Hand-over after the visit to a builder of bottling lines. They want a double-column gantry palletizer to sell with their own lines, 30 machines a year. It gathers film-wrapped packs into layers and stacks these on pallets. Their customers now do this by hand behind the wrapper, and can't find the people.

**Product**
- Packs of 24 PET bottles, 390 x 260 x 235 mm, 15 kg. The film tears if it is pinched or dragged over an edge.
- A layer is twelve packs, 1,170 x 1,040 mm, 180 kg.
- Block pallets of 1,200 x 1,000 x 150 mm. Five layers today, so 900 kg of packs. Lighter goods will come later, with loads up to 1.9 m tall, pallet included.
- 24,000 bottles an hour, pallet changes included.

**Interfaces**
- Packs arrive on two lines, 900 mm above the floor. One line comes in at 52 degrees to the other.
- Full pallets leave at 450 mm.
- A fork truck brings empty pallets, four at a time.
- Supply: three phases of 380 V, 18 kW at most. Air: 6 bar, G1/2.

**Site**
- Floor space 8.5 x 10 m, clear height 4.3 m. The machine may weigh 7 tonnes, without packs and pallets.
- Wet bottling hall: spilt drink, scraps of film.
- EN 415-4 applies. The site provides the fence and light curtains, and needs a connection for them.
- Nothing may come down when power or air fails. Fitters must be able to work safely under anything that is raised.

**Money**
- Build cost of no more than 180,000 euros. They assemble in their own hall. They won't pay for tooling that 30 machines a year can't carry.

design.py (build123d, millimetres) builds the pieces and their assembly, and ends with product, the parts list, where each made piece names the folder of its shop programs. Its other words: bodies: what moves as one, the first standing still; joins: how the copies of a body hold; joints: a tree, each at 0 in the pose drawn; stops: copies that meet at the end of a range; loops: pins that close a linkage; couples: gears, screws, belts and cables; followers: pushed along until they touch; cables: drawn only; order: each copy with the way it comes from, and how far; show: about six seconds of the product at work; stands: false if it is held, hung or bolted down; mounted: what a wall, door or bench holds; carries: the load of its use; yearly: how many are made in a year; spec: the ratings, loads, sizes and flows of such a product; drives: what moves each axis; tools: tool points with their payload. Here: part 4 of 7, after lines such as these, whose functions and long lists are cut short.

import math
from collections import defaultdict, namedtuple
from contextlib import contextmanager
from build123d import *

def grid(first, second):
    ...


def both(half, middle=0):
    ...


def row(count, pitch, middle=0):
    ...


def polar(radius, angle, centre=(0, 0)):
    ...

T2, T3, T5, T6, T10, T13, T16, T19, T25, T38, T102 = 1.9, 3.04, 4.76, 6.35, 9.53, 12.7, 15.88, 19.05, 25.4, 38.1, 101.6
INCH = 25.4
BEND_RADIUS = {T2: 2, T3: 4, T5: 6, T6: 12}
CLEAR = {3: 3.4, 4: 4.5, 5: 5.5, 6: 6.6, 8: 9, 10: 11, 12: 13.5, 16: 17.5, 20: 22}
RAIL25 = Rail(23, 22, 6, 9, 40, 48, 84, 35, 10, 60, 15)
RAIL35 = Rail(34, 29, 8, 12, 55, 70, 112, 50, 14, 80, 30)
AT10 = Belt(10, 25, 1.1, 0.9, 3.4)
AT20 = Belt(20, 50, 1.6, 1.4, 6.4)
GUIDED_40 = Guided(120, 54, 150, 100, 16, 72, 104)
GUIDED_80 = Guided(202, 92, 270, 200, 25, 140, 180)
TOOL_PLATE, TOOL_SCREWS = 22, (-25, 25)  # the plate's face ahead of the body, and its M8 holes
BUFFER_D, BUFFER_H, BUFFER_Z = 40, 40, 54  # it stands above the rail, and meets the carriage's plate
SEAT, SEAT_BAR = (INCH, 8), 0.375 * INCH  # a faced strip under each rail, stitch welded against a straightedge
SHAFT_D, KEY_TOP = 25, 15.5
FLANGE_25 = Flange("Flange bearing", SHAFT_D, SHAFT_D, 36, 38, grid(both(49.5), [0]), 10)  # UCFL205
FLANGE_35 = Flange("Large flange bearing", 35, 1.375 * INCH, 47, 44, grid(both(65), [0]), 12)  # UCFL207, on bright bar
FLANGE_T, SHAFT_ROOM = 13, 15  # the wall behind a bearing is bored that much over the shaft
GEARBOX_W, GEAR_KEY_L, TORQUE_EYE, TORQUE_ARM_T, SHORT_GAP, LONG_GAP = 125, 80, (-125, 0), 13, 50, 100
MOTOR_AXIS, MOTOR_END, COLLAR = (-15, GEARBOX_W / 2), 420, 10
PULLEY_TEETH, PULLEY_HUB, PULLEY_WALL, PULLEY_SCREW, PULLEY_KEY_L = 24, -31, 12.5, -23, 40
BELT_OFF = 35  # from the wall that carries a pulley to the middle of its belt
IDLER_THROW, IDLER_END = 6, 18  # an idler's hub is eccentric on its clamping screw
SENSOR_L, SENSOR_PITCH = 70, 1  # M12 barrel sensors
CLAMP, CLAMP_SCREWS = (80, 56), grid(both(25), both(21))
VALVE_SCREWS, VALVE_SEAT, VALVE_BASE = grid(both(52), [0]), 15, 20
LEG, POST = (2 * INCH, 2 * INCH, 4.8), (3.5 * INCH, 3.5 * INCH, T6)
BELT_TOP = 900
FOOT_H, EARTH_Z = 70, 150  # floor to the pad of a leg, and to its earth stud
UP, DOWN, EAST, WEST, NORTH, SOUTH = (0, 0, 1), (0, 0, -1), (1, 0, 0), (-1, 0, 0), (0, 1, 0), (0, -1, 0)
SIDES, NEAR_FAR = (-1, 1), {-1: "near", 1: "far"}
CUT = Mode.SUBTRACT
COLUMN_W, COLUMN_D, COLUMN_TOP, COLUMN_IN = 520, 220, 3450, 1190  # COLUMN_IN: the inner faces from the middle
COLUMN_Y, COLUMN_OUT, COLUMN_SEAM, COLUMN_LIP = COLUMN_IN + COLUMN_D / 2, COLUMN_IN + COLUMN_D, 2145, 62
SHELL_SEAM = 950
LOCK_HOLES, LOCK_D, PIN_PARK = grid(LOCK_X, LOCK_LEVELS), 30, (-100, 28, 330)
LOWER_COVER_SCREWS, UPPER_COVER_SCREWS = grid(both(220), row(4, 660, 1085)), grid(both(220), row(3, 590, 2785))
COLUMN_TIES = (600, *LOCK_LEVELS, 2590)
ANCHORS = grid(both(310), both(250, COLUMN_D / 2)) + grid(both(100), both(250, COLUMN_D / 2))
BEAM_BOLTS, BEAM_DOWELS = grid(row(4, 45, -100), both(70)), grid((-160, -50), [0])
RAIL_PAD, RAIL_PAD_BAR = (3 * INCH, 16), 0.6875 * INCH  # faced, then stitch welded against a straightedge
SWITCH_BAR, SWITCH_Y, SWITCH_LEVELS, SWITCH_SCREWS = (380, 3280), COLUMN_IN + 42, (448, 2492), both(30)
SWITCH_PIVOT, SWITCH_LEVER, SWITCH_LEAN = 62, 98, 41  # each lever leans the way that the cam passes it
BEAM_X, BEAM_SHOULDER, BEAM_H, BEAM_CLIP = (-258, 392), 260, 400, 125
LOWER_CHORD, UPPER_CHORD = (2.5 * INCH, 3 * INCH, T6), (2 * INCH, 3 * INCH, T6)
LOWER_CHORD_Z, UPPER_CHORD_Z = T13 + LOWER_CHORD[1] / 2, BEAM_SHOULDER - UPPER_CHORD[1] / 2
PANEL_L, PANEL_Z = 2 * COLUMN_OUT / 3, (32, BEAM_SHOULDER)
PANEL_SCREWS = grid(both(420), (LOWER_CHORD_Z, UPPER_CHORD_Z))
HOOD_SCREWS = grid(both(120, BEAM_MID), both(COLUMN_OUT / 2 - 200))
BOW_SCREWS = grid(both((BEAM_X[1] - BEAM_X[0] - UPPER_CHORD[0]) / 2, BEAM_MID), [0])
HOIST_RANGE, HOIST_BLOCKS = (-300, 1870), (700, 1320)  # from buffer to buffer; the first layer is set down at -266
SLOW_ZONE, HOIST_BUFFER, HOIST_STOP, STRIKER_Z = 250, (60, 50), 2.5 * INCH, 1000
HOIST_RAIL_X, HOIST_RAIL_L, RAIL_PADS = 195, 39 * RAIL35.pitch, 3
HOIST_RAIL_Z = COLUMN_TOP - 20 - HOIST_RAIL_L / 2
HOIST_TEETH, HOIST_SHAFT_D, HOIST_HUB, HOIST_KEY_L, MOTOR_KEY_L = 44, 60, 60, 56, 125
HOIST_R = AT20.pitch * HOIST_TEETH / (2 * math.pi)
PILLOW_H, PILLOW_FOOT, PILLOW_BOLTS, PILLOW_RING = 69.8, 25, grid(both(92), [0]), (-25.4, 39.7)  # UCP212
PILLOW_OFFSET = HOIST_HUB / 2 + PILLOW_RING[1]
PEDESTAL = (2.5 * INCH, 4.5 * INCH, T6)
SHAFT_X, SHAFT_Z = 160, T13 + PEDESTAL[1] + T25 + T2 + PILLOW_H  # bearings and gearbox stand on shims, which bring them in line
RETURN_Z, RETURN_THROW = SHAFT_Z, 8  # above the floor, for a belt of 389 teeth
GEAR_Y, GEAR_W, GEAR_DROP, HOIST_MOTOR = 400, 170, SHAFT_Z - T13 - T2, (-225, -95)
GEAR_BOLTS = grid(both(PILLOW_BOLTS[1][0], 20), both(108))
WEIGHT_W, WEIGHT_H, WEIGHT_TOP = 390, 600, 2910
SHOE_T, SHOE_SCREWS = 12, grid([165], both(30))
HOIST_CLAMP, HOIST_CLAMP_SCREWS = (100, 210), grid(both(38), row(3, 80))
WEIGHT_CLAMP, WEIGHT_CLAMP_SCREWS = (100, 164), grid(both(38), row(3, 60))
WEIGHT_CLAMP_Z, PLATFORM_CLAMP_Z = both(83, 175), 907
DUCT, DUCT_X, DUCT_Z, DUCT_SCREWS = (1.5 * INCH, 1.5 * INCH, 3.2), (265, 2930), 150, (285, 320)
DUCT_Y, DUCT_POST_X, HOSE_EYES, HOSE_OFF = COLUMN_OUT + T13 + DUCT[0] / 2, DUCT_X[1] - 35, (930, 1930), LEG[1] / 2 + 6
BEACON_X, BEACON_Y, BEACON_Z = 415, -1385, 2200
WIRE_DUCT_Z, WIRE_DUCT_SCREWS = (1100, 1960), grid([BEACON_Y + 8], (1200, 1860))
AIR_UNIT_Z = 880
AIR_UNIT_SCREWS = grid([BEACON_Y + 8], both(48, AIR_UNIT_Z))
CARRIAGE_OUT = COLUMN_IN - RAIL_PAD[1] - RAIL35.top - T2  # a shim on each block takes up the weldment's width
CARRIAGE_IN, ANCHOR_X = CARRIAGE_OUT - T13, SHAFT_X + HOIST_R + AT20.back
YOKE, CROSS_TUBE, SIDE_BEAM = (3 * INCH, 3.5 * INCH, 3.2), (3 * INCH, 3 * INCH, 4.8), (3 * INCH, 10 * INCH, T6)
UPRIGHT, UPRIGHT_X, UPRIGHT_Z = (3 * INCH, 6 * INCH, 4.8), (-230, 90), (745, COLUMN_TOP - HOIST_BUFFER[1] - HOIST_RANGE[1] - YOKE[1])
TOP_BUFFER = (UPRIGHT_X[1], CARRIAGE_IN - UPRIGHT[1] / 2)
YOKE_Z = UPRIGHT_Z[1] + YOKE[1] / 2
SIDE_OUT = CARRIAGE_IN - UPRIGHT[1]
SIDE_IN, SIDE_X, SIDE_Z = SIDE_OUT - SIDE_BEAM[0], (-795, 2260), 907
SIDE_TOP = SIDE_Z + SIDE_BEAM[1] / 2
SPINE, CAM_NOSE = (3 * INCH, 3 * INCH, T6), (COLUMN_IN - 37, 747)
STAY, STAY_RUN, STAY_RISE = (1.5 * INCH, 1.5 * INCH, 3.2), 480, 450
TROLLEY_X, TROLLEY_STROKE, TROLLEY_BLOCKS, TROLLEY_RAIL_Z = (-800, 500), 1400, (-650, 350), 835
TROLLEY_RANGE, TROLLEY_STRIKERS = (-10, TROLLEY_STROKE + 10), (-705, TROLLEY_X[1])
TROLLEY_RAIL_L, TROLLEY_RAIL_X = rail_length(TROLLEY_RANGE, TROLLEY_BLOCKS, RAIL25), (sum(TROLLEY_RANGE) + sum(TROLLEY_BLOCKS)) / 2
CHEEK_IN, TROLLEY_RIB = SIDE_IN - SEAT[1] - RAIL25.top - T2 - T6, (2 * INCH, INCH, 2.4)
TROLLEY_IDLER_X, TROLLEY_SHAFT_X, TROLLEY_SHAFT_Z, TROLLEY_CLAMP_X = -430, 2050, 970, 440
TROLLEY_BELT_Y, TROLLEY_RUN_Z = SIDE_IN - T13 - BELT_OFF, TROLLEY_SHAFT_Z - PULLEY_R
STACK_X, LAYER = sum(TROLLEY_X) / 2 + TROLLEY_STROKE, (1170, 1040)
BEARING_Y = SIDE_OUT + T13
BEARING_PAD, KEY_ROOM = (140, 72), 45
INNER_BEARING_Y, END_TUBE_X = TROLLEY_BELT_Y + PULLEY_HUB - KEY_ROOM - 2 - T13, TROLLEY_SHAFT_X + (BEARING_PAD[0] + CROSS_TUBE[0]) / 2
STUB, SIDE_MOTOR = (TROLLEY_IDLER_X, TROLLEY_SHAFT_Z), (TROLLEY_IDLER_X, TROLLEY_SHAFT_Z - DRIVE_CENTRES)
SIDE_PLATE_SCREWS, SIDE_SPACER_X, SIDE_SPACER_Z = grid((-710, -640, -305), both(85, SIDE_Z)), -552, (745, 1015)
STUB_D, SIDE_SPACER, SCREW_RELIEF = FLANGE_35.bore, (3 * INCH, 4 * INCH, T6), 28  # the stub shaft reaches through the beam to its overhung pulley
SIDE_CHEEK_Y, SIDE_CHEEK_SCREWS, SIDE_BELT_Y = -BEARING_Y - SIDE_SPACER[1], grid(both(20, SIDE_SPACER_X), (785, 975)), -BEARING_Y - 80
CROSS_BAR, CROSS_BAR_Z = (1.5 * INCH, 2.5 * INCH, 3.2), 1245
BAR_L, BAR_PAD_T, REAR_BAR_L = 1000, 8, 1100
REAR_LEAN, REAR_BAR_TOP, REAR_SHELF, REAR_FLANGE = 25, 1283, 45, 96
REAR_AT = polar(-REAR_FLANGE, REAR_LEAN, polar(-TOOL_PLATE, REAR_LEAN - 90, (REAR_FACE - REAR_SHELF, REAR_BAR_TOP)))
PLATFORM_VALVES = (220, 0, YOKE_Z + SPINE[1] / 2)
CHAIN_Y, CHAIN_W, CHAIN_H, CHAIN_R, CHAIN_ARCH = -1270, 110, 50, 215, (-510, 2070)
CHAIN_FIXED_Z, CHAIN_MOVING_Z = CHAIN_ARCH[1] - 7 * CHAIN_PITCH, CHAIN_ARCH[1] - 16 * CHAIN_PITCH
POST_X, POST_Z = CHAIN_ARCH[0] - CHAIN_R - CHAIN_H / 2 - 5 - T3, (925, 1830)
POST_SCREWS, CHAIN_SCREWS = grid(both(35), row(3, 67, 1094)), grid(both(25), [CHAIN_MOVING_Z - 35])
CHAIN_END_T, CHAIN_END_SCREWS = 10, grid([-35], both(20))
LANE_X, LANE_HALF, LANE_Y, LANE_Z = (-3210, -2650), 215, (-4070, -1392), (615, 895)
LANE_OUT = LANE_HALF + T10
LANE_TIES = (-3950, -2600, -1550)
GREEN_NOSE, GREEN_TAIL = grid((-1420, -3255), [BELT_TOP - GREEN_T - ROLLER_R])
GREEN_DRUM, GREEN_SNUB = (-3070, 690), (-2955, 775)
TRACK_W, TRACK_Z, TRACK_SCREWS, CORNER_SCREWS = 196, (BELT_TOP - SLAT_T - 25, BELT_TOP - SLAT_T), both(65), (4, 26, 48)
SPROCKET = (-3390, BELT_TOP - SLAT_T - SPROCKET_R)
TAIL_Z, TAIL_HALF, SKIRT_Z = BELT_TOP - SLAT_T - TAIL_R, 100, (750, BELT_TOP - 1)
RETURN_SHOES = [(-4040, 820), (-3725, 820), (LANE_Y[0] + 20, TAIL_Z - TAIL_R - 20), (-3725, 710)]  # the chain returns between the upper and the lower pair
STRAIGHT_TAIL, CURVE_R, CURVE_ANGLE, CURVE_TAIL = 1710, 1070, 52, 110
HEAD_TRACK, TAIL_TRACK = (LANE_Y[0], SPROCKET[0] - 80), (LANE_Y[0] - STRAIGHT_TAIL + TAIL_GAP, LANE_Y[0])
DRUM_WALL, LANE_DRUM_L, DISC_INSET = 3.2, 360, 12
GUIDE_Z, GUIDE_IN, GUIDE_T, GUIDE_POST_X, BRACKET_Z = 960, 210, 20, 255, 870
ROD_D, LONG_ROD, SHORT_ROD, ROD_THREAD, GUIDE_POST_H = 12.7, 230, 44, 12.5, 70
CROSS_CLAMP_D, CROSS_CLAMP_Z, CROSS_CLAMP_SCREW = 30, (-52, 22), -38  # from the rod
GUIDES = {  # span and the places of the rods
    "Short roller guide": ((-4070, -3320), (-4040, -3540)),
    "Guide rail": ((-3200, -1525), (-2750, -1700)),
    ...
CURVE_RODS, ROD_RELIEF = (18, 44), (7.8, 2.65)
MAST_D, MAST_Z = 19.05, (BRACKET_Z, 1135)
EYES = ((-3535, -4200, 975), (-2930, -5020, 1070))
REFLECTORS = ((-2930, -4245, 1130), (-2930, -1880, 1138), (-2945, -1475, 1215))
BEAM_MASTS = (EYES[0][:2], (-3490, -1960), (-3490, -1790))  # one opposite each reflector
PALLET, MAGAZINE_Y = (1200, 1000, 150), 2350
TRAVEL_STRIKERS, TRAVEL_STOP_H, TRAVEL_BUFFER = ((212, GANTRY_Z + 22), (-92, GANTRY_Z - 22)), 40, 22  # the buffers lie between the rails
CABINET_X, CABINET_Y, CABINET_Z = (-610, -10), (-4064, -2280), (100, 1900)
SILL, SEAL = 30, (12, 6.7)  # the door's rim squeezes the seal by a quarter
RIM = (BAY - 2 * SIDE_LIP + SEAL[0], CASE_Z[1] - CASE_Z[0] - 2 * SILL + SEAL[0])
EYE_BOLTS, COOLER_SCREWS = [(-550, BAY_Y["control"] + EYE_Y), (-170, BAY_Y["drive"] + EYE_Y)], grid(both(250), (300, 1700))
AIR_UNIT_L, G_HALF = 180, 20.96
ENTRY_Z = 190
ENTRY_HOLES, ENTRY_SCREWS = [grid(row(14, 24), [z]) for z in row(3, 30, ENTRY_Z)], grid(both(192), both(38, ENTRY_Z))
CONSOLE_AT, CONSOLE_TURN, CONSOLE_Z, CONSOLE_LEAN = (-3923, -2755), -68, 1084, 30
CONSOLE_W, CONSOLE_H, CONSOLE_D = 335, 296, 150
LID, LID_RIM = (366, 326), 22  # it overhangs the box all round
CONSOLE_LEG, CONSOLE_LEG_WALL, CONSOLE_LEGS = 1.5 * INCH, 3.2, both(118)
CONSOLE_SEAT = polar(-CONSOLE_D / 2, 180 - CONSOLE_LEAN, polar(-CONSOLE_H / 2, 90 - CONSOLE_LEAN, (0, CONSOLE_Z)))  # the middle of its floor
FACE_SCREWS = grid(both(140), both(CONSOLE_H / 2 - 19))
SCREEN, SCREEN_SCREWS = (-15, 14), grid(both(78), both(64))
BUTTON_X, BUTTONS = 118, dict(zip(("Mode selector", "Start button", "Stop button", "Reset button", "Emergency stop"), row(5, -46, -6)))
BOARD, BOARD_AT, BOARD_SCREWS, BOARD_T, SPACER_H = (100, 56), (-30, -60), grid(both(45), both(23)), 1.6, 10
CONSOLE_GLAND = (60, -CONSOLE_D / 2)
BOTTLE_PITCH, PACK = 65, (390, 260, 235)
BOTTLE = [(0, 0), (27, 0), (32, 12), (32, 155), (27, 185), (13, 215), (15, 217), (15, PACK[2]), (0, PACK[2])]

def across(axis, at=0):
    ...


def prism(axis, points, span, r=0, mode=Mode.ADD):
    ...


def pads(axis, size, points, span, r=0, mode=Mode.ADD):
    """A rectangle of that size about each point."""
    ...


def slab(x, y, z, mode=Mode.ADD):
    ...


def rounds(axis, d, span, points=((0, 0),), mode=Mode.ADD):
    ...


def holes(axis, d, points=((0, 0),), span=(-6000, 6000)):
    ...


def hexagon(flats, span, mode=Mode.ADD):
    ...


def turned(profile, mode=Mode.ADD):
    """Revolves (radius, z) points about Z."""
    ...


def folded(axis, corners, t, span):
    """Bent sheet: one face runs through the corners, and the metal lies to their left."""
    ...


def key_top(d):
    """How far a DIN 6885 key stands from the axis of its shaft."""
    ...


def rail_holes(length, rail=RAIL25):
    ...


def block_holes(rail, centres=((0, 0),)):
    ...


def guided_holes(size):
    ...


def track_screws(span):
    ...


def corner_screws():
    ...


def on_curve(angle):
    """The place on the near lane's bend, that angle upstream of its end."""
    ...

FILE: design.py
def make_door_seal():
    with BuildPart() as seal:
        pads("X", [side + SEAL[0] for side in RIM], [(0, 0)], (-SEAL[1], 0))
        pads("X", [side - SEAL[0] for side in RIM], [(0, 0)], (-SEAL[1], 0), mode=CUT)
    return seal.part


def make_lifting_eye():
    with BuildPart() as eye:
        turned([(0, -20), (6, -20), (6, 0), (15, 0), (15, 6), (9, 12), (0, 12)])
        with Locations(Pos(0, 0, 28) * Rot(0, 90, 0)):
            Torus(21, 6)
    return eye.part


def make_cooling_unit():
    """Its back is on y = 0."""
    width, middle = CABINET_X[1] - CABINET_X[0], -12
    with BuildPart() as unit:
        pads("Y", (width, 1860), [(middle, 1030)], (-76, 0), r=6)
        pads("Y", (width - 76, 1730), [(middle + 22, 1035)], (-76, -75), mode=CUT)  # the grille's field
        pads("Y", (52, 56), grid(row(9, 56, middle + 22), row(28, 60, 1035)), (-75, -74.5), mode=CUT)
        slab(both(2, middle - width / 2), (-40, -14), (1716, 1732), CUT)  # the hood's catch
        for x in both(width / 2 - 1, middle):
            slab(both(2, x), (-62, -60), (100, 1960), CUT)  # its seam
        holes("Y", 8, COOLER_SCREWS, (-16, 0))
    return unit.part


def make_cable_entry():
    with BuildPart() as plate:
        pads("Y", (410, 120), [(0, ENTRY_Z)], (0, 14), r=10)
        holes("Y", 17, sum(ENTRY_HOLES, []))
        holes("Y", 5, ENTRY_SCREWS)
    return plate.part


def make_air_unit():
    """Shut-off valve, filter-regulator with bowl and gauge, and dump valve; the air passes toward -X and leaves downward."""
    with BuildPart() as unit:
        slab((0, 3), both(22), both(60))
        pads("X", (54, 56), [(0, 0)], (0, AIR_UNIT_L), r=8)
        rounds("Z", 46, (-230, 0), [(100, 0)])
        rounds("Z", 36, (0, 105), grid((100, 150), [0]))
        rounds("Y", 42, (-44, 0), [(100, 0)])
        holes("X", CLEAR[6], [(y - BEACON_Y, z - AIR_UNIT_Z) for y, z in AIR_UNIT_SCREWS], (0, 3))
        holes("X", G_HALF, span=(AIR_UNIT_L - 14, AIR_UNIT_L))  # inlet, G1/2 to ISO 228
    return unit.part


# Console

def make_console_shell():
    half, top = CONSOLE_H / 2, -T2
    with BuildPart() as shell:
        folded("X", [(30 - half, top), (-half, top), (-half, -CONSOLE_D), (half, -CONSOLE_D), (half, top), (half - 30, top)], T3, both(CONSOLE_W / 2 - T2))
        holes("Z", CLEAR[5], FACE_SCREWS, (-10, 0))
        holes("Z", 3, [(BOARD_AT[0] + x, BOARD_AT[1] + y) for x, y in BOARD_SCREWS])
        holes("Y", 16.3, [CONSOLE_GLAND], (-CONSOLE_H, 0))  # for an M16 gland
    return shell.part


def make_console_side():
    with BuildPart() as side:
        pads("X", (CONSOLE_H, CONSOLE_D - T2), [(0, -(CONSOLE_D + T2) / 2)], both(T2 / 2), r=BEND_RADIUS[T3] + T3)
    return side.part


def make_console_face():
    with BuildPart() as face:
        for axis, (across_lid, along) in zip("YX", (LID, LID[::-1])):
            half = across_lid / 2
            folded(axis, [(half, -LID_RIM), (half, 0), (-half, 0), (-half, -LID_RIM)], T2, both(along / 2 - 6))
        pads("Z", (132, 116), [SCREEN], (-T2, 0), mode=CUT)
        holes("Z", CLEAR[5], [(SCREEN[0] + x, SCREEN[1] + y) for x, y in SCREEN_SCREWS])
        holes("Z", 22.5, grid([BUTTON_X], BUTTONS.values()))  # IEC 60947-5-1
        holes("Z", CLEAR[5], FACE_SCREWS)
    return face.part


def make_console_leg():
    rise = CONSOLE_LEG * math.tan(math.radians(CONSOLE_LEAN))
    with BuildPart() as post:
        rounds("Z", CONSOLE_LEG, (T10, CONSOLE_Z))
        holes("Z", CONSOLE_LEG - 2 * CONSOLE_LEG_WALL)
        prism("X", [(-CONSOLE_LEG, CONSOLE_SEAT[1] + rise), (CONSOLE_LEG, CONSOLE_SEAT[1] - rise), (CONSOLE_LEG, CONSOLE_Z), (-CONSOLE_LEG, CONSOLE_Z)], both(CONSOLE_LEG), mode=CUT)
    return post.part


def make_console_base():
    with BuildPart() as base:
        pads("Z", (380, 260), [(0, 0)], (0, T10), r=20)
        holes("Z", CLEAR[12], grid(both(160), both(100)))
    return base.part


def make_touch_panel():
    with BuildPart() as panel:
        pads("Z", (175, 147), [(0, 0)], (0, 9), r=6)
        slab(both(65), both(57), (-42, 0))
        slab(both(52), both(46), (7, 9), CUT)
        holes("Z", 5, SCREEN_SCREWS, (0, 7))
    return panel.part


def make_touch_screen():
    with BuildPart() as glass:
        slab(both(52), both(46), (7, 8.5))
    return glass.part


def push_button(head):
    """head: the profile in front of the panel. Behind it are the M22 barrel and the contact block."""
    turned([(0, -48), (9.5, -48), (9.5, -16), (11, -16), (11, 0), (14.5, 0), *head])


def make_start_button():
    with BuildPart() as button:
        push_button([(14.5, 8), (12, 10), (12, 14), (0, 15)])
    return button.part


def make_stop_button():
    return make_start_button()


def make_reset_button():
    return make_start_button()


def make_mode_selector():
    with BuildPart() as selector:
        push_button([(14.5, 8), (12, 10), (0, 10)])
        pads("Z", (7, 24), [(0, 0)], (10, 26), r=3)
    return selector.part


def make_emergency_stop():
    with BuildPart() as button:
        push_button([(14.5, 10), (10, 12), (10, 22), (20, 24), (20, 32), (14, 37), (0, 38)])
    return button.part


def make_button_nut():
    with BuildPart() as nut:
        hexagon(27, (-T2 - 6, -T2))
        holes("Z", 22)
    return nut.part


def make_console_gland():
    with BuildPart() as gland:
        turned([(0, -8), (8, -8), (8, 0), (9.5, 0), (9.5, 18), (7, 22), (0, 22)])
        hexagon(20, (0, 5))
        holes("Z", 10)
    return gland.part


def make_weld_nut():
    with BuildPart() as nut:
        hexagon(10, (-4, 0))
        holes("Z", 5)
    return nut.part

def make_gland_nut():
    with BuildPart() as nut:
        hexagon(22, (0, 5))
        holes("Z", 16)
    return nut.part


def make_board_spacer():
    with BuildPart() as spacer:
        hexagon(5.5, (0, SPACER_H))
        rounds("Z", 3, (-3, 0))
        holes("Z", 3, span=(SPACER_H - 7, SPACER_H))
    return spacer.part


def make_console_board():
    with BuildPart() as board:
        pads("Z", BOARD, [(0, 0)], (0, BOARD_T))
        holes("Z", 3.2, BOARD_SCREWS)
    return board.part


# The work

def bottles(columns, rows):
    with BuildPart() as bottle:
        turned(BOTTLE)
    return [Pos(x, y) * bottle.part for x, y in grid(row(columns, BOTTLE_PITCH), row(rows, BOTTLE_PITCH))]


def wrap(columns, rows):
    """The film, drawn as a core between the bottles."""
    pads("Z", ((columns - 1) * BOTTLE_PITCH + 16, (rows - 1) * BOTTLE_PITCH + 16), [(0, 0)], (0, PACK[2] - 10), r=8)
    add(bottles(columns, rows))


def make_pack():
    with BuildPart() as pack:
        wrap(6, 4)
    return pack.part


def make_layer():
    """Twelve packs, pushed close."""
    with BuildPart() as layer:
        wrap(LAYER[0] // BOTTLE_PITCH, LAYER[1] // BOTTLE_PITCH)
    return layer.part


def make_pallet():
    length, width, height = PALLET
    stringers, blocks = row(3, (width - 100) / 2), row(3, (length - 145) / 2)
    with BuildPart() as pallet:
        pads("Z", (length, 100), grid([0], stringers), (0, 22))
        pads("Z", (145, 100), grid(blocks, stringers), (22, height - 44))
        pads("Z", (145, width), grid(blocks, [0]), (height - 44, height - 22))
        pads("Z", (length, 100), grid([0], row(7, (width - 100) / 6)), (height - 22, height))
    return pallet.part


# Layout: where each copy sits, on which body, what it is joined to, and in which order it goes in

PLACES, BODIES, JOINS, STEPS = defaultdict(list), defaultdict(list, frame=[]), [], [[]]
HERE, EARTH_STUDS, SENSOR_LUGS, SENSORS = Location(), {}, [], {}


def frame(origin, z=UP, x=None):
    """A place whose Z and X point these ways."""
    return Plane(origin, x_dir=x or (NORTH if abs(z[0]) > 0.9 else EAST), z_dir=z).location


def heading(place, way):
    return [round(v, 6) + 0 for v in (place * Pos(way)).position - place.position]


def point(place, spot=(0, 0, 0)):
    return [round(v, 3) for v in (place * Pos(spot)).position]


def copy_of(piece, place, body):
    PLACES[piece].append(place)
    BODIES[body].append(f"{piece}-{len(PLACES[piece])}")
    return BODIES[body][-1]


def place_of(copy):
    piece, _, number = copy.rpartition("-")
    return PLACES[piece][int(number) - 1]


def step(copies, way, travel=None):
    how = {"in_place": way} if isinstance(way, str) else {"path": way} if isinstance(way[0], (list, tuple)) else {"from": list(way), "travel": travel or 100}
    STEPS[-1].append({"put": copies, **how})


def fit(piece, place, way=UP, body="frame", travel=None, **joins):
    """One copy goes in from that way. Keywords such as weld= name the copies that it is joined to."""
    name = copy_of(piece, place, body)
    step([name], way, travel)
    for kind, others in joins.items():
        JOINS.extend([name, other, kind] for other in ([others] if isinstance(others, str) else others))
    return name


def fit_unit(parts, place, way, travel=None):
    """The parts of a bought unit, each (piece, body), go in together."""
    names = [copy_of(piece, place, body) for piece, body in parts]
    step(names, way, travel)
    return names


def fasten(piece, place, axis, level, side, points, body="frame", then=None):
    """Screws or nuts that bear on the face at that level of the axis, and come from its + or - side; then: the rest of their way, out of a hollow."""
    way = tuple(side * (axis == name) for name in "XYZ")
    spots = [place * frame(across(axis, level).from_local_coords(p), way) for p in points]
    names = [copy_of(piece, spot, body) for spot in spots]
    for together in ([name] for name in names) if then else [names]:
        step(together, [heading(place, [45 * v for v in way]), then] if then else heading(place, way))
    return names


@contextmanager
def built_aside(name, way=UP, travel=None):
    STEPS.append([])
    yield
    steps = STEPS.pop()
    STEPS[-1].append({"group": name, "steps": steps})
    step(["@" + name], way, travel)


def fit_rail(piece, rail, length, place, body, screw, block, carried, along):
    """A rail with its blocks; these are pushed aside for the screws that they cover."""
    bar = copy_of(piece, place, body)
    blocks = [copy_of(block, place * Pos(x, 0, 0), on) for x, on in zip(along, [carried] * 2 if isinstance(carried, str) else carried)]
    step([bar, *blocks], heading(place, UP))
    covered = lambda hole, shift: any(abs(hole - x - shift) < rail.block_length / 2 + 10 for x in along)
    level = rail.height - rail.sink
    fasten(screw, place, "Z", level, 1, [(hole, 0) for hole in rail_holes(length, rail) if not covered(hole, 0)], body)
    for hole in rail_holes(length, rail):
        if covered(hole, 0):
            shift = min((s for s in range(-300, 300, 10) if not covered(hole, s)), key=lambda s: abs(s) + 200 * (s * sum(along) > 0))
            fasten(screw, place, "Z", level, 1, [(hole, 0)], body)
            STEPS[-1][-1]["aside"] = {name: heading(place, (shift, 0, 0)) for name in blocks}


def weld_seats(piece, rails, onto, body="frame"):
    for rail in rails:
        fit(piece, rail, heading(rail, UP), body, weld=onto)


def weld_stops(rail, middle, edges, limits, onto, body):
    """A lug beyond each end of a rail. Its middle and the carriage's edges are measured along it."""
    lugs = [rail * Pos(edge + limit - middle, 0, -SEAT[1]) * Rot(0, 0, turn) * Pos(-BUFFER_H, 0, 0) for edge, limit, turn in zip(edges, limits, (0, 180))]
    for lug in lugs:
        fit("Stop lug", lug, heading(lug, UP), body, weld=onto)
    return lugs


def weld_sensor_lug(name, lug, place, way, onto, sensor, reach, body="frame"):
    """The sensor's face will stand that far before the lug."""
    fit(lug, place, way, body, 40, weld=onto)
    SENSOR_LUGS.append((name, sensor, place, reach, body))


def fit_barrel_sensors():
    """Two nuts set each one's reach and clamp it to its lug."""
    while SENSOR_LUGS:
        name, sensor, place, reach, body = SENSOR_LUGS.pop(0)
        SENSORS[name] = fit(sensor, place * Pos(0, 0, reach), heading(place, UP), body, SENSOR_L - reach)
        fit("Sensor nut", place, heading(place, UP), body, reach + 5)
        fit("Sensor nut", place * frame((0, 0, -T6), DOWN), heading(place, DOWN), body, SENSOR_L - reach)


def fit_set_screw(place, radius, z, body, d=6):
    """Its tip bears at that radius on the +X side."""
    fasten(f"Set screw M{d}x{d}", place, "X", radius + d, 1, [(0, z)], body)
    STEPS[-1][-1]["travel"] = 50


def fit_bearing(place, fixed, turning, unit=FLANGE_25, shaft=None):
    """A flange unit on the wall at that place; its set screw faces the place's +Y. shaft: puts the shaft in, if it isn't there yet."""
    names = [copy_of(unit.name + " housing", place, fixed), copy_of(unit.name + " inner ring", place * Rot(0, 0, 90), turning)]
    step(names, heading(place, UP), 300)
    fasten(f"Cap screw M{unit.screw}x{5 * unit.screw // 2}", place, "Z", FLANGE_T, 1, unit.bolts, fixed)
    if shaft:
        shaft()
    fit_set_screw(place * Rot(0, 0, 90), unit.shaft / 2, unit.height - 5, turning)


def weld_torque_post(piece, wall, onto, body="frame"):
    fit(piece, wall * Pos(*TORQUE_EYE), heading(wall, UP), body, weld=onto)


def weld_earth(name, onto, spot, way, body="frame"):
    """The earth stud of that assembly, at that spot of one of its pieces."""
    EARTH_STUDS[name] = fit("Earth stud", frame(point(place_of(onto), spot), way), way, body, 40, weld=onto)


def fit_gearmotor(kind, wall, gap, fixed, turning, key="Gearmotor key", shaft=SHAFT_D):
    """A hollow-shaft gearmotor, that gap off the wall, with its key; its torque arm is screwed to the post."""
    place, out = wall * Pos(0, 0, gap), heading(wall, UP)
    fit(key, place * Pos(0, 0, GEARBOX_W / 2), heading(wall, EAST), turning, 20)
    step([copy_of(kind + " case", place, fixed), copy_of(kind + " hollow shaft", place, turning)], out, 200)
    fasten("Cap screw M10x25", place, "Z", TORQUE_ARM_T, 1, [TORQUE_EYE], fixed)
    fit_set_screw(place * Rot(0, 0, -90 if heading(place, NORTH)[2] > 0 else 90), shaft / 2, -COLLAR / 2, turning)


def fit_idler(wall, fixed, turning):
    fit_unit([("Idler spindle", fixed), ("Idler pulley", turning)], wall * Pos(0, 0, BELT_OFF), heading(wall, UP), 60)
    fasten("Cap screw M12x65", wall, "Z", BELT_OFF + IDLER_END, 1, [(0, IDLER_THROW)], fixed)


def fit_pulley(place, body, way, pulley="Drive pulley", key="Pulley key", bore=SHAFT_D):
    """Key, pulley and set screw, on a shaft that is there."""
    fit(key, place * Pos(0, 0, -9), heading(place, EAST), body, 20)
    fit(pulley, place, way, body, 150)
    fit_set_screw(place, key_top(bore), PULLEY_SCREW, body)


def fit_guided(name, size, place, body, moved, screw):
    fit_unit([(name + " body", body), (name + " rods", moved)], place, heading(place, UP))
    fasten(screw, place, "Z", size.height, 1, guided_holes(size), body)


def fit_buffer(lug, body):
    return fit("Buffer", lug * frame((0, 0, BUFFER_Z), EAST), heading(lug, EAST), body, 20)


def weld_leg(piece, x, y, onto, turn=0, pad="Leg pad"):
    place = Pos(x, y, 0) * Rot(0, 0, turn)
    name = fit(piece, place, DOWN, weld=onto)
    fit(pad, place, DOWN, weld=name)
    return place


def screw_feet(places, piece="Levelling foot"):
    step([copy_of(piece, place, "frame") for place in places], DOWN)


def build_column(side):
    place = Pos(0, side * COLUMN_IN, 0) * Rot(0, 0, 90 - 90 * side)
    inward, outward = (0, -side, 0), (0, side, 0)
    rail = frame((HOIST_RAIL_X, side * (COLUMN_IN - RAIL_PAD[1]), HOIST_RAIL_Z), inward, UP)
    stop = Pos(UPRIGHT_X[1], side * (COLUMN_IN - HOIST_STOP / 2), STRIKER_Z + HOIST_RANGE[0] - HOIST_BUFFER[1])
    park = Pos(PIN_PARK[0], side * (COLUMN_IN - PIN_PARK[1]), PIN_PARK[2])
    anchor = Pos(-COLUMN_W / 2, CHAIN_Y - CHAIN_W / 2 - 1 - CHAIN_END_T, CHAIN_FIXED_Z)
    with built_aside(NEAR_FAR[side] + " column"):
        foot = fit("Column foot", place)
        lower = fit("Lower column shell", place, weld=foot)
        upper = fit("Upper column shell", place, weld=lower)
        middle = Pos(0, side * COLUMN_Y, 0)
        for turn in (0, 180):
            fit("Weight guide", middle * Rot(0, 0, turn) * Pos(COLUMN_W / 2 - T6, 0, 0), travel=3200, weld=[lower, upper])
            for y in both(70):
                fit("Foot gusset", middle * Rot(0, 0, turn) * Pos(COLUMN_W / 2, y, T25), weld=[foot, lower])
        for z in COLUMN_TIES:
            fit("Column tie", place * Pos(0, 0, z), outward, weld=lower if z < SHELL_SEAM else upper)
        head = fit("Column head", middle * Pos(0, 0, COLUMN_TOP), weld=upper)
        fit("Return pad", place * Pos(side * (SHAFT_X - RETURN_THROW), 0, RETURN_Z), inward, weld=lower)
        strips = [fit("Rail pad", rail * Pos(x, 0, 0), inward, weld=onto) for x, onto in zip(row(RAIL_PADS, HOIST_RAIL_L / RAIL_PADS), ([lower, upper], upper, upper))]
        fit("Hoist stop", stop, inward, weld=[lower, strips[0]])
        holder = fit("Pin holder", park, inward, weld=lower)
        if side > 0:
            fit("Switch bar", Pos(-COLUMN_W / 2, SWITCH_Y, 0), WEST, weld=[lower, upper])
            for end, shell, at in (("lower", lower, HOIST_RANGE[0] + SLOW_ZONE), ("upper", upper, HOIST_RANGE[1] - SLOW_ZONE)):
                lug = frame((-COLUMN_W / 2 - 25, COLUMN_IN - T6, CAM_NOSE[1] + at), SOUTH)
                weld_sensor_lug(end + " slow-down", "Switch lug", lug, SOUTH, shell, "Proximity switch", COLUMN_IN - T6 - CAM_NOSE[0] - 3)
        else:
            weld_earth("portal", foot, (200, 380, T25), UP)
            bracket = fit("Beacon bracket", Pos(0, BEACON_Y, 0), EAST, weld=upper)
            fit("Beacon shelf", Pos(BEACON_X, BEACON_Y, BEACON_Z), EAST, weld=bracket)
            fit("Chain anchor", anchor, WEST, weld=upper)
        fit_rail("Hoist rail", RAIL35, HOIST_RAIL_L, rail, "frame", "Cap screw M8x30", "Hoist block", "platform", [z - HOIST_RAIL_Z for z in HOIST_BLOCKS])
        fit("Hoist buffer", stop)
        fit_barrel_sensors()
        for x, y in BEAM_DOWELS:
            fit("Beam dowel", middle * Pos(x, y, COLUMN_TOP - 18), press=head)
        wheel = frame((SHAFT_X, side * COLUMN_Y, RETURN_Z), outward)
        fit_unit([("Return spindle", "frame"), ("Return pulley", NEAR_FAR[side] + " return")], wheel, [(-SHAFT_X, 0, 0), (0, side * 400, 0)])
        fasten("Spindle washer", wheel, "Z", -COLUMN_D / 2 - T13, -1, [(-RETURN_THROW, 0)])
        fasten("Cap screw M20x50", wheel, "Z", -COLUMN_D / 2 - T13 - 3, -1, [(-RETURN_THROW, 0)])
    fasten("Anchor sleeve", place, "Z", 0, 1, ANCHORS)
    fasten("Anchor bolt", place, "Z", T25, 1, ANCHORS)
    for x in both(26):
        fit("Safety pin", park * Pos(x, 0, 0), travel=250, rests=holder)
    if side < 0:
        fit("Hoist chain end", anchor, WEST)
        fasten("Button screw M6x12", anchor, "Y", -T5, -1, CHAIN_END_SCREWS)


def build_counterweight(side):
    place, body = Pos(0, side * COLUMN_Y, WEIGHT_TOP), NEAR_FAR[side] + " counterweight"
    with built_aside(body, [(0, 0, -1600), (0, side * 400, 0)]):
        cheeks = [fit("Weight cheek", place * Pos(0, -(T102 + T38) / 2, 0), body=body)]
        inner = [fit("Weight block", place * Rot(0, 0, turn), NORTH, body, weld=cheeks) for turn in (0, 180)]
        inner.append(fit("Weight hanger", place * Pos(SHAFT_X - HOIST_R - AT20.back, 0, 0), NORTH, body, weld=cheeks))
        fit("Weight cheek", place * Pos(0, (T102 + T38) / 2, 0), NORTH, body, weld=inner)
    for turn in (0, 180):
        for end, z in ((1, SHOE_T / 2), (-1, -WEIGHT_H - SHOE_T / 2)):
            shoe = place * Rot(0, 0, turn) * Pos(0, 0, z)
            fit("Weight shoe", shoe, [heading(shoe, (-70, 0, 0)), (0, side * 400, 0)], body)
            fit("Shoe keeper", shoe * Pos(0, 0, end * (SHOE_T + T3) / 2), [(0, 0, end * 10), (0, side * 400, 0)], body)
            fasten("Cap screw M8x25", shoe, "Z", end * (SHOE_T / 2 + T3), end, SHOE_SCREWS, body, (0, side * 400, 0))


def build_hoist_shaft(top):
    axis = lambda y, toward=SOUTH: top * frame((SHAFT_X, y, SHAFT_Z), toward, (-toward[1], 0, 0))

    def bearing(y, toward, way):
        step([copy_of("Pillow block housing", axis(y, toward), "frame"), copy_of("Pillow block inner ring", axis(y, toward) * Rot(0, 0, 90), "hoist shaft")], way, 300)
        fit_set_screw(axis(y, toward) * Rot(0, 0, 90), HOIST_SHAFT_D / 2, PILLOW_RING[1] - 9, "hoist shaft", 10)

    with built_aside("hoist drive", UP, 500):
        fit("Hoist shaft", axis(0), body="hoist shaft")
        fit("Hoist motor key", axis(GEAR_Y), EAST, "hoist shaft")
        fit_unit([("Hoist gearmotor case", "frame"), ("Hoist gearmotor hollow shaft", "hoist shaft")], axis(GEAR_Y), NORTH, 1600)
        fit_set_screw(axis(GEAR_Y) * Rot(0, 0, 90), HOIST_SHAFT_D / 2, -GEAR_W / 2 - 10, "hoist shaft", 10)
        for side in SIDES:
            outward = (0, side, 0)
            bearing(side * (COLUMN_Y - PILLOW_OFFSET), outward, outward)
            fit("Hoist key", axis(side * COLUMN_Y), EAST, "hoist shaft")
            fit("Hoist pulley", axis(side * COLUMN_Y), outward, "hoist shaft", 200)
            bearing(side * (COLUMN_Y + PILLOW_OFFSET), (0, -side, 0), outward)


def build_top_beam():
    top = Pos(0, 0, COLUMN_TOP)
    pedestals = [top * Pos(SHAFT_X, y, SHAFT_Z - PILLOW_H - T2) for middle in both(COLUMN_Y) for y in both(PILLOW_OFFSET, middle)]
    with built_aside("top beam"):
        seats = [fit("Beam seat", top * Pos(0, side * COLUMN_Y, T13 / 2) * Rot(90 - 90 * side, 0, 0)) for side in SIDES]
        for k, place in enumerate(pedestals):
            fit("Pedestal pad", place, weld=fit("Bearing pedestal", place * Pos(0, 0, -T25 - PEDESTAL[1] / 2), weld=seats[k // 2]))
        chord = lambda side, section, z: top * Pos(BEAM_X[side > 0] - side * section[0] / 2, 0, z) * Rot(0, 0, 90 - 90 * side)
        lower = [fit("Lower chord", chord(side, LOWER_CHORD, LOWER_CHORD_Z), weld=seats) for side in SIDES]
        for y in sorted({y for _, y in GEAR_BOLTS}):
            fit("Gearbox bearer", top * Pos(0, GEAR_Y + y, 0), DOWN, weld=lower)
        fit("Gearbox bearer", top * Pos(0, -650, 0), DOWN, weld=lower)
        ends = [fit("Beam end plate", top * Pos(0, side * (COLUMN_OUT + T13 / 2), 0), (0, side, 0), weld=[seat, *lower]) for side, seat in zip(SIDES, seats)]
        for side in SIDES:
            fit("Upper chord", chord(side, UPPER_CHORD, UPPER_CHORD_Z), (side, 0, 0), weld=ends)
        for place in pedestals:
            fit("Bearing shim", place)
        for y in sorted({y for _, y in GEAR_BOLTS}):
            fit("Bearing shim", top * Pos(SHAFT_X + (GEAR_BOLTS[0][0] + GEAR_BOLTS[-1][0]) / 2, GEAR_Y + y, T13))
        build_hoist_shaft(top)
        for place in pedestals:
            fasten("Cap screw M16x45", place, "Z", T2 + PILLOW_FOOT, 1, PILLOW_BOLTS)
        fasten("Cap screw M16x45", top * Pos(SHAFT_X, GEAR_Y, T13 + T2), "Z", 28, 1, GEAR_BOLTS)
    for side in SIDES:
        y = side * COLUMN_Y
        fasten("Cap screw M16x30", top * Pos(0, y, 0), "Z", T13, 1, BEAM_BOLTS)
        fit("Hoist belt", frame((SHAFT_X, y, RETURN_Z), SOUTH, UP), "threaded")
        fit("Hoist buffer", frame((TOP_BUFFER[0], side * TOP_BUFFER[1], COLUMN_TOP), DOWN), DOWN)
        for z in WEIGHT_CLAMP_Z:
            weight = Pos(SHAFT_X - HOIST_R, y, WEIGHT_TOP + z)
            fit("Weight clamp", weight * Pos(AT20.land + T16 / 2, 0, 0), (0, side, 0), NEAR_FAR[side] + " counterweight", 300)
            fasten("Cap screw M10x35", weight, "X", -AT20.back - T16, -1, WEIGHT_CLAMP_SCREWS, NEAR_FAR[side] + " counterweight")
        anchor = Pos(SHAFT_X + HOIST_R, y, PLATFORM_CLAMP_Z)
        fit("Hoist clamp", anchor * Pos(-AT20.land - T16 / 2, 0, 0) * Rot(0, 0, 180), (0, side, 0), "platform", 300)
        fasten("Cap screw M10x35", anchor, "X", AT20.back + T13, 1, HOIST_CLAMP_SCREWS, "platform")


def close_portal():
    top = Pos(0, 0, COLUMN_TOP)
    for side in SIDES:
        column = Pos(0, side * COLUMN_IN, 0) * Rot(0, 0, 90 - 90 * side)
        for piece, screws in (("Lower column cover", LOWER_COVER_SCREWS), ("Upper column cover", UPPER_COVER_SCREWS)):
            fit(piece, column, (0, side, 0))
            fasten("Button screw M6x12", column, "Y", COLUMN_D, 1, screws)
        for y in row(3, PANEL_L):
            panel = top * Pos(BEAM_X[side > 0], y, 0) * Rot(0, 0, 90 - 90 * side)
            fit("Beam panel", panel, (side, 0, 0))
            fasten("Button screw M6x12", panel, "X", T2, 1, PANEL_SCREWS)
        hood = top * Pos(0, side * COLUMN_OUT / 2, 0)
        for y in sorted({y for _, y in HOOD_SCREWS}):
            fit("Hood bow", hood * Pos(0, y, 0), travel=200)
            fasten("Button screw M6x12", hood * Pos(0, y, 0), "Z", BEAM_SHOULDER + T5, 1, BOW_SCREWS)
        fit("Beam hood", hood, travel=200)
        fasten("Button screw M5x8", hood, "Z", BEAM_H, 1, HOOD_SCREWS)
    for side, z, end in zip(SIDES, SWITCH_LEVELS, ("lower", "upper")):
        switch = Pos(-COLUMN_W / 2 - 0.5 * INCH, SWITCH_Y, z)
        lever = switch * frame((0, 0, SWITCH_PIVOT), WEST, (0, *polar(1, 180 - side * SWITCH_LEAN)))
        step([copy_of("Limit switch", switch, "frame"), copy_of("Switch lever", lever, end + " switch")], WEST)
        fasten("Cap screw M5x45", switch, "X", -35, -1, grid([0], SWITCH_SCREWS))
    with built_aside("supply bar", NORTH):
        bar = fit("Supply duct", top * Pos(0, DUCT_Y, DUCT_Z))
        for x in HOSE_EYES:
            fit("Hose eye", top * Pos(x, DUCT_Y, DUCT_Z - 0.2), EAST, travel=DUCT_X[1] - x + 20, weld=bar)
        screw_feet([weld_leg("Supply post", DUCT_POST_X, DUCT_Y, bar, pad="Post pad")], "Machine foot")
    fasten("Cap screw M8x65", top, "Y", DUCT_Y + DUCT[0] / 2, 1, grid(DUCT_SCREWS, [DUCT_Z]))
    fit("Wiring duct", Pos(COLUMN_W / 2, 0, 0), SOUTH)
    fasten("Button screw M6x12", HERE, "X", COLUMN_W / 2 + 3, 1, WIRE_DUCT_SCREWS)
    beacon = Pos(BEACON_X, BEACON_Y, BEACON_Z)
    step([copy_of("Beacon base", beacon, "frame"), *(copy_of(colour + " lamp", beacon * Pos(0, 0, 160 + 84 * k), "frame") for k, colour in enumerate(("Green", "Amber", "Red")))], UP)


def fit_bar(piece, place, body, size=GUIDED_40):
    bar = fit(piece, place, heading(place, EAST), body, 60)
    fasten("Button screw M8x16", place, "X", TOOL_PLATE + T5, 1, grid(TOOL_SCREWS, [size.height / 2]), body)
    return bar


def fit_trolley_drive():
    body, stub, motor = "platform", "stub shaft", "side motor shaft"
    on = lambda shaft, y, toward=SOUTH, x=EAST: frame((shaft[0], y, shaft[1]), toward, x)
    wall, jack = on(SIDE_MOTOR, -SIDE_OUT, NORTH, WEST), frame((UPRIGHT_X[0] - UPRIGHT[0] / 2, -BEARING_Y, SIDE_Z - 30), SOUTH)
    with built_aside("side plate", SOUTH):
        plate = fit("Side plate", Pos(0, -SIDE_OUT, 0), body=body)
        fit("Side spacer", Pos(SIDE_SPACER_X, SIDE_CHEEK_Y + SIDE_SPACER[1] / 2, 0), SOUTH, body, weld=plate)
        fit("Tapped lug", jack * Pos(-25, 0, 0), SOUTH, body, weld=plate)
        weld_torque_post("Short torque post", wall, plate, body)
        fasten("Cap screw M8x65", jack, "X", -65, -1, [(0, TRAVEL_BUFFER)], body)
    fasten("Cap screw M8x20", HERE, "Y", -BEARING_Y, -1, SIDE_PLATE_SCREWS, body)
    fit_bearing(on(STUB, -BEARING_Y), body, stub, FLANGE_35._replace(shaft=STUB_D), lambda: fit("Stub shaft", on(STUB, 0, x=UP), SOUTH, stub, 400))
    for y, way in ((-TROLLEY_BELT_Y, NORTH), (SIDE_BELT_Y, SOUTH)):
        fit_pulley(on(STUB, y, x=UP), stub, way, "Stub pulley", "Sprocket key", STUB_D)
    fit_bearing(on(SIDE_MOTOR, -SIDE_OUT, NORTH), body, motor, shaft=lambda: fit("Side motor shaft", wall, NORTH, motor, 400))
    fit_pulley(on(SIDE_MOTOR, SIDE_BELT_Y, x=WEST), motor, SOUTH)
    fit("Drive belt", on(SIDE_MOTOR, SIDE_BELT_Y, x=UP), "threaded", body)
    fit("Side cheek", Pos(0, SIDE_CHEEK_Y, 0), SOUTH, body)
    fasten("Cap screw M8x20", HERE, "Y", SIDE_CHEEK_Y - T10, -1, SIDE_CHEEK_SCREWS, body)
    for shaft, turning in ((STUB, stub), (SIDE_MOTOR, motor)):
        fit_bearing(on(shaft, SIDE_CHEEK_Y - T10), body, turning)
    fit_gearmotor("Servo gearmotor", wall, SHORT_GAP, body, motor)


def build_trolley():
    with built_aside("trolley", [(0, 0, 60), (-1500, 0, 0)]):
        cheeks = [fit("Trolley cheek", Pos(0, side * (CHEEK_IN + T6 / 2), 0), body="trolley") for side in SIDES]
        ribs = [fit("Trolley rib", Pos(x, 0, BELT_TOP - T3 - TROLLEY_RIB[1] / 2), body="trolley", weld=cheeks) for x in row(6, 226, sum(TROLLEY_X) / 2)]
        fit("Trolley plate", Pos(0, 0, BELT_TOP), body="trolley", weld=cheeks + ribs)
        for side, cheek in zip(SIDES, cheeks):
            fit("Clamp base", Pos(TROLLEY_CLAMP_X, side * TROLLEY_BELT_Y, TROLLEY_RUN_Z - AT10.back), body="trolley", weld=cheek)
            for end, x in zip(SIDES, TROLLEY_STRIKERS):
                fit("Trolley striker", Pos(x + end * T13 / 2, side * (CHEEK_IN + T6 / 2), TROLLEY_RAIL_Z), (end, 0, 0), "trolley", weld=cheek)
    for side in SIDES:
        for x in TROLLEY_BLOCKS:
            fit("Trolley shim", frame((x, side * (CHEEK_IN + T6), TROLLEY_RAIL_Z), (0, side, 0)), DOWN, "trolley", 60)
        fasten("Cap screw M6x16", HERE, "Y", side * CHEEK_IN, -side, block_holes(RAIL25, grid(TROLLEY_BLOCKS, [TROLLEY_RAIL_Z])), "trolley")
    on_shaft = lambda y, side=1: frame((TROLLEY_SHAFT_X, y, TROLLEY_SHAFT_Z), (0, side, 0), WEST)
    wall = lambda y, side: frame((TROLLEY_SHAFT_X, y, TROLLEY_SHAFT_Z), (0, side, 0), (-side, 0, 0))
    inner_bearing = lambda side, then: fit_bearing(wall(side * INNER_BEARING_Y, -side), "platform", "trolley shaft", shaft=then)
    pulleys = [fit("Drive pulley", on_shaft(side * TROLLEY_BELT_Y, side), UP, "trolley shaft", 200) for side in SIDES]
    inner_bearing(-1, lambda: inner_bearing(1, lambda: fit("Trolley shaft", on_shaft(0), NORTH, "trolley shaft", 2300)))
    for side, pulley in zip(SIDES, pulleys):
        fit("Pulley key", on_shaft(side * (TROLLEY_BELT_Y - 9)), WEST, "trolley shaft", 60)
        STEPS[-1][-1]["aside"] = {pulley: [0, -side * KEY_ROOM, 0]}
        fit_set_screw(on_shaft(side * TROLLEY_BELT_Y, side), KEY_TOP, PULLEY_SCREW, "trolley shaft")
        fit_bearing(wall(side * BEARING_Y, side), "platform", "trolley shaft")
    fit_idler(frame((TROLLEY_IDLER_X, SIDE_IN - T13, TROLLEY_SHAFT_Z), SOUTH), "platform", "trolley idler")
    fit_trolley_drive()
    for side in SIDES:
        fit("Trolley belt", frame((TROLLEY_IDLER_X, side * TROLLEY_BELT_Y, TROLLEY_SHAFT_Z), SOUTH), "threaded", "platform")
        clamp = Pos(TROLLEY_CLAMP_X, side * TROLLEY_BELT_Y, TROLLEY_RUN_Z + AT10.land)
        fit("Belt clamp", clamp, (0, -side, 0), "trolley")
        fasten("Cap screw M6x20", clamp, "Z", T10, 1, CLAMP_SCREWS, "trolley")


def build_platform():
    body, reach = "platform", GUIDED_40.stroke + TOOL_PLATE + T5 + BAR_PAD_T
    rails = [frame((TROLLEY_RAIL_X, side * (SIDE_IN - SEAT[1]), TROLLEY_RAIL_Z), (0, -side, 0)) for side in SIDES]
    shelves = {NEAR_FAR[side] + " bar": frame((STACK_X, side * (LAYER[1] / 2 + reach), SIDE_TOP + T13), UP, (0, -side, 0)) for side in SIDES}
    shelves["front bar"] = frame((STACK_X + LAYER[0] / 2 + reach, 0, SIDE_TOP + T13), UP, WEST)
    rear, post = Pos(REAR_AT[0], 0, REAR_AT[1]) * Rot(0, 90 - REAR_LEAN, 0), Pos(POST_X, CHAIN_Y, 0)
    with built_aside("platform", UP, 3000):
        middle = SIDE_IN + SIDE_BEAM[0] / 2
        beams = [fit("Side beam", Pos(0, side * middle, SIDE_Z), body=body) for side in SIDES]
        fit("Platform cross tube", Pos(UPRIGHT_X[0], 0, SIDE_Z - (SIDE_BEAM[1] + CROSS_TUBE[1]) / 2), DOWN, body, weld=beams)
        end = fit("Platform end tube", Pos(END_TUBE_X, 0, SIDE_TOP - CROSS_TUBE[1] / 2), UP, body, weld=beams)
        uprights, lugs = {x: [] for x in UPRIGHT_X}, []
        for side, beam, rail in zip(SIDES, beams, rails):
            outward = (0, side, 0)
            for x, way in zip(SIDE_X, (WEST, EAST)):
                fit("Side beam cap", Pos(x + way[0] * T5 / 2, side * middle, SIDE_Z), way, body, weld=beam)
            for x in UPRIGHT_X:
                uprights[x].append(fit("Carriage upright", Pos(x, side * (SIDE_OUT + UPRIGHT[1] / 2), 0), outward, body, weld=beam))
            plate = fit("Hoist plate", Pos(0, side * (CARRIAGE_IN + T13 / 2), 0), outward, body, weld=[pair[-1] for pair in uprights.values()])
            fit("Belt anchor", Pos(ANCHOR_X + T13 / 2, side * COLUMN_Y, PLATFORM_CLAMP_Z) * Rot(0, 0, 90 - 90 * side), outward, body, weld=[beam, plate])
            fit("Hoist striker", Pos(UPRIGHT_X[1], 0, STRIKER_Z) * Rot(0, 0, 90 - 90 * side), outward, body, weld=plate)
            wall = frame((TROLLEY_SHAFT_X, side * SIDE_OUT, TROLLEY_SHAFT_Z), outward, WEST)
            fit("Bearing pad", wall, outward, body, weld=beam)
            fit("Bearing pad", wall * Pos(0, 0, INNER_BEARING_Y - SIDE_OUT), WEST, body, weld=end)
            if side > 0:
                fit("Idler pad", frame((TROLLEY_IDLER_X, SIDE_IN, TROLLEY_SHAFT_Z), SOUTH), SOUTH, body, weld=beam)
                fit("Switch cam", Pos(UPRIGHT_X[0] - UPRIGHT[0] / 2, 0, 0), WEST, body, weld=[uprights[UPRIGHT_X[0]][-1], plate])
            weld_seats("Trolley seat", [rail], beam, body)
            lugs += weld_stops(rail, TROLLEY_RAIL_X, (TROLLEY_STRIKERS[0] - T13, TROLLEY_STRIKERS[1] + T13), TROLLEY_RANGE, beam, body)
        yokes = [fit("Platform yoke", Pos(x, 0, YOKE_Z), UP, body, weld=uprights[x]) for x in UPRIGHT_X]
        fit("Platform cross bar", Pos(UPRIGHT_X[0] + (UPRIGHT[0] + CROSS_BAR[0]) / 2, 0, CROSS_BAR_Z), EAST, body, weld=uprights[UPRIGHT_X[0]])
        spine = fit("Platform spine", Pos(0, 0, YOKE_Z), EAST, body, weld=yokes[1])
        fit("Long cylinder plate", rear, EAST, body, weld=spine)
        stay = frame((UPRIGHT_X[0] - YOKE[0] / 2 - STAY_RUN, middle, SIDE_TOP), (STAY_RUN, 0, STAY_RISE), (STAY_RISE, 0, -STAY_RUN))
        fit("Platform stay", stay, WEST, body, weld=[beams[1], yokes[0]])
        for place, onto in zip(shelves.values(), (*beams, end)):
            fit("Cylinder shelf", place, UP, body, weld=onto)
        fit("Chain bracket", post, SOUTH, body, weld=beams[0])
        weld_sensor_lug("layer", "Switch lug", frame((380, -SIDE_IN - 15, SIDE_TOP + 63), NORTH, DOWN), UP, beams[0], "Barrel eye", 40, body)
        for rail in rails:
            fit_rail("Trolley rail", RAIL25, TROLLEY_RAIL_L, rail, body, "Cap screw M6x20", "Rail block", "trolley", [x - TROLLEY_RAIL_X for x in TROLLEY_BLOCKS])
        for lug in lugs:
            fit_buffer(lug, body)
    for side in SIDES:
        for z in HOIST_BLOCKS:
            fit("Hoist shim", frame((HOIST_RAIL_X, side * CARRIAGE_OUT, z), (0, side, 0), UP), EAST, body)
        fasten("Cap screw M8x25", HERE, "Y", side * CARRIAGE_IN, -side, block_holes(RAIL35, grid([HOIST_RAIL_X], HOIST_BLOCKS)), body)
    build_trolley()
    for bar, place in shelves.items():
        fit_guided("Guided cylinder", GUIDED_40, place, body, bar, "Cap screw M8x65")
        fit("Bar pad", place, heading(place, EAST), bar, glue=fit_bar("Centring bar", place, bar))
    fit_guided("Lifter cylinder", GUIDED_80, rear, body, "rear bar", "Cap screw M8x100")
    fit_bar("Rear bar", rear, "rear bar", GUIDED_80)
    fit_barrel_sensors()
    fit_valves(Pos(PLATFORM_VALVES), body)
    fit("Chain post", post, EAST, body)
    fasten("Button screw M6x20", post, "X", -T13, -1, POST_SCREWS, body)
    fasten("Nut M6", post, "X", T3, 1, POST_SCREWS, body)
    fit("Hoist drag chain", Pos(0, CHAIN_Y, 0), [(6, 0, 0), (0, 0, 1000)], body)
    fasten("Cap screw M6x25", post, "X", -T13, -1, CHAIN_SCREWS, body)


def fit_valves(place, body):
    fit("Valve manifold", place, heading(place, UP), body)
    fasten("Cap screw M6x25", place, "Z", VALVE_SEAT, 1, VALVE_SCREWS, body)


def fit_roller(kind, place, half, body):
    """place: the roller's middle, with its axis along X."""
    axis = place * frame((0, 0, 0), EAST)
    fit_unit([(kind + " roller spindle", "frame"), (kind + " roller shell", body)], axis, DOWN if kind == "Lane" else UP, 120 if "snub" in body else 300)
    for side in SIDES:
        fasten("Cap screw M8x20", axis, "Z", side * half, side, [(0, 0)])


def fit_drum(kind, shaft, axis, length, body):
    with built_aside(body, DOWN, 300):
        shaft = fit(shaft, axis, body=body)
        shell = fit(kind + " drum", axis, heading(axis, DOWN), body, 2 * length + 200)
        for side in SIDES:
            fit("Drum disc", axis * Pos(0, 0, side * (length / 2 - DISC_INSET)), heading(axis, (0, 0, side)), body, 400, weld=[shaft, shell])


def drive_shaft(centre, shaft, outside, side, motor_way, body, kind="Gearmotor", unit=FLANGE_25, gap=LONG_GAP):
    """Both bearings of a conveyor's shaft, and its gearmotor on that side."""
    for s in SIDES:
        fit_bearing(centre * frame((s * outside, *shaft), (s, 0, 0), (0, s, 0)), "frame", body, unit)
    fit_gearmotor(kind, centre * frame((side * outside, *shaft), (side, 0, 0), motor_way), gap, "frame", body, kind + " key", unit.shaft)


def weld_post(place, bracket, root, onto):
    """place: on the lane's middle line, with +X toward the post."""
    fit("Guide post", place * Pos(GUIDE_POST_X, 0, BRACKET_Z), weld=fit(bracket, place * Pos(root, 0, 0), heading(place, EAST), weld=onto))


def fit_rod(place, rod):
    fit("Cross clamp", place * Pos(GUIDE_POST_X, 0, GUIDE_Z))
    fit_set_screw(place * Pos(GUIDE_POST_X, 0, GUIDE_Z), MAST_D / 2, CROSS_CLAMP_SCREW, "frame")
    fit(rod, place * frame((GUIDE_IN + GUIDE_T, 0, GUIDE_Z), EAST), heading(place, EAST), travel=60)
    fasten("Cap screw M8x20", place, "Z", GUIDE_Z + ROD_D / 2 + 20, 1, [(GUIDE_POST_X, 0)])

def build_lane(side):
    centre, name, curved = Pos(LANE_X[side > 0], 0, 0), NEAR_FAR[side], side < 0
    facing = lambda s: Rot(0, 0, 90 - 90 * s)
    tail = centre * (on_curve(CURVE_ANGLE) * Pos(0, -CURVE_TAIL, 0) if curved else Pos(0, LANE_Y[0] - STRAIGHT_TAIL, 0))
    guides = [("Short roller guide", -1), ("Guide rail", -1), ("Middle roller guide", 1)] if curved else [("Long roller guide", s) for s in SIDES]
    with built_aside(name + " lane", UP, 500):
        plates = {s: fit("Lane side", centre * Pos(s * (LANE_HALF + T10 / 2), 0, 0)) for s in SIDES}
        sides, feet = list(plates.values()), []
        for y in LANE_TIES:
            tie = fit("Lane tie", centre * Pos(0, y, LANE_Z[0] + LEG[1] / 2), DOWN, weld=sides)
            feet += [weld_leg("Lane leg", x, y, tie) for x in both(LANE_HALF - 35, centre.position.X)]
        weld_earth(name + " lane", f"Lane leg-{len(PLACES['Lane leg'])}", (0, -LEG[1] / 2, EARTH_Z), SOUTH)
        for shaft, motor_way in ((SPROCKET, SOUTH), (GREEN_DRUM, NORTH)):
            weld_torque_post("Long torque post", centre * frame((side * LANE_OUT, *shaft), (side, 0, 0), motor_way), plates[side])
        fit("Belt bed", centre, weld=sides)
        for piece in ("Inlet dead plate", "Outlet dead plate"):
            fit(piece, centre, weld=sides)
        outlet = centre * frame((side * LANE_OUT, GREEN_NOSE[0] - 80, BELT_TOP + 32), (-side, 0, 0), DOWN)
        weld_sensor_lug(name + " outlet", "Eye lug", outlet, (side, 0, 0), plates[side], "Barrel eye", 8)
        bed = fit("Curved bed" if curved else "Straight bed", centre, weld=fit("Chain bed", centre, weld=sides))
        if curved:
            skirts = {s: fit(piece, centre, DOWN, weld=bed) for s, piece in zip(SIDES, ("Inner skirt", "Outer skirt"))}
            fit("Return bed", centre, DOWN, weld=skirts.values())
            fit("Lane guard", centre * Pos(-LANE_OUT, 0, 0), WEST, weld=plates[-1])
            for s, angle in grid(SIDES, CURVE_RODS):
                weld_post(centre * on_curve(angle) * facing(s), "Skirt bracket", TAIL_HALF + T3 + 0.25 * (s < 0), skirts[s])
        else:
            skirts = {s: fit("Straight skirt", centre * Pos(s * (TAIL_HALF + T3 / 2), 0, 0), DOWN, weld=bed) for s in SIDES}
        tie = fit("Tail tie", tail * Pos(0, 70, SKIRT_Z[0] - LEG[1] / 2), DOWN, weld=skirts.values())
        feet.append(weld_leg("Tail leg", *point(tail, (0, 70, 0))[:2], tie, -CURVE_ANGLE * curved))
        for guide, s in guides:
            for y in GUIDES[guide][1]:
                seat = ("Post bracket", LANE_OUT, plates[s]) if y > LANE_Y[0] else ("Skirt bracket", TAIL_HALF + T3, skirts[s])
                weld_post(centre * Pos(0, y, 0) * facing(s), *seat)
        for x, y, *_ in BEAM_MASTS if curved else EYES[1:] + REFLECTORS:
            if curved and y < LANE_Y[0]:
                angle = math.degrees(math.atan2(LANE_Y[0] - y, x - LANE_X[0] + CURVE_R))
                bracket = fit("Mast bracket", centre * on_curve(angle) * facing(-1) * Pos(TAIL_HALF + T3 + 0.25, 0, 0), DOWN, weld=skirts[-1])
            else:
                piece, root, onto = ("Lane mast bracket", LANE_OUT, plates[-1]) if y > LANE_Y[0] else ("Mast bracket", TAIL_HALF + T3, skirts[-1])
                bracket = fit(piece, centre * Pos(-root, y, 0) * facing(-1), DOWN, weld=onto)
            fit("Sensor mast", Pos(x, y, 0), weld=bracket)
        screw_feet(feet)
        for spot in RETURN_SHOES:
            fit("Return shoe", centre * frame((0, *spot), EAST), DOWN, travel=250)
        for s in SIDES:
            fasten("Cap screw M8x20", centre, "X", s * LANE_OUT, s, RETURN_SHOES)
        fit_drum("Lane", "Lane shaft", centre * frame((0, *GREEN_DRUM), (side, 0, 0), NORTH), LANE_DRUM_L, name + " pacing drum")
        axis = centre * frame((0, *SPROCKET), (side, 0, 0), SOUTH)
        with built_aside(name + " sprocket", DOWN, 300):
            fit("Lane shaft", axis, body=name + " sprocket")
            fit("Pulley key", axis, SOUTH, name + " sprocket")
            fit("Slat sprocket", axis, (-side, 0, 0), name + " sprocket", 400)
            fit_set_screw(axis, KEY_TOP, 15, name + " sprocket")
        for part, spot in (("nose", GREEN_NOSE), ("tail", GREEN_TAIL), ("snub", GREEN_SNUB)):
            fit_roller("Lane", centre * Pos(0, *spot), LANE_OUT, f"{name} {part} roller")
        fit_roller("Tail", tail * Pos(0, 0, TAIL_Z), TAIL_HALF + T3, name + " chain roller")
        drive_shaft(centre, SPROCKET, LANE_OUT, side, SOUTH, name + " sprocket")
        drive_shaft(centre, GREEN_DRUM, LANE_OUT, side, NORTH, name + " pacing drum")
        for piece, screws in (("Head track", track_screws(HEAD_TRACK)), ("Corner track", corner_screws()) if curved else ("Tail track", track_screws(TAIL_TRACK))):
            fit(piece, centre)
            fasten("Button screw M6x20", centre, "Z", TRACK_Z[0] + 13, 1, screws)
        fit_barrel_sensors()
        fit("Green belt", centre, "threaded")
        fit("Curved slat chain" if curved else "Straight slat chain", centre, "threaded")
        for guide, s in guides:
            span, rods = GUIDES[guide]
            fit(guide, centre * Pos(s * GUIDE_IN, sum(span) / 2, GUIDE_Z) * Rot(0, 90 - 90 * s, 0))
            for y in rods:
                fit_rod(centre * Pos(0, y, 0) * facing(s), "Long guide rod" if s == side or y < LANE_Y[0] else "Short guide rod")
        for s, guide in zip(SIDES, ("Inner curved guide", "Outer curved guide") * curved):
            fit(guide, centre)
            for angle in CURVE_RODS:
                fit_rod(centre * on_curve(angle) * facing(s), "Long guide rod" if s < 0 or angle > 30 else "Short guide rod")
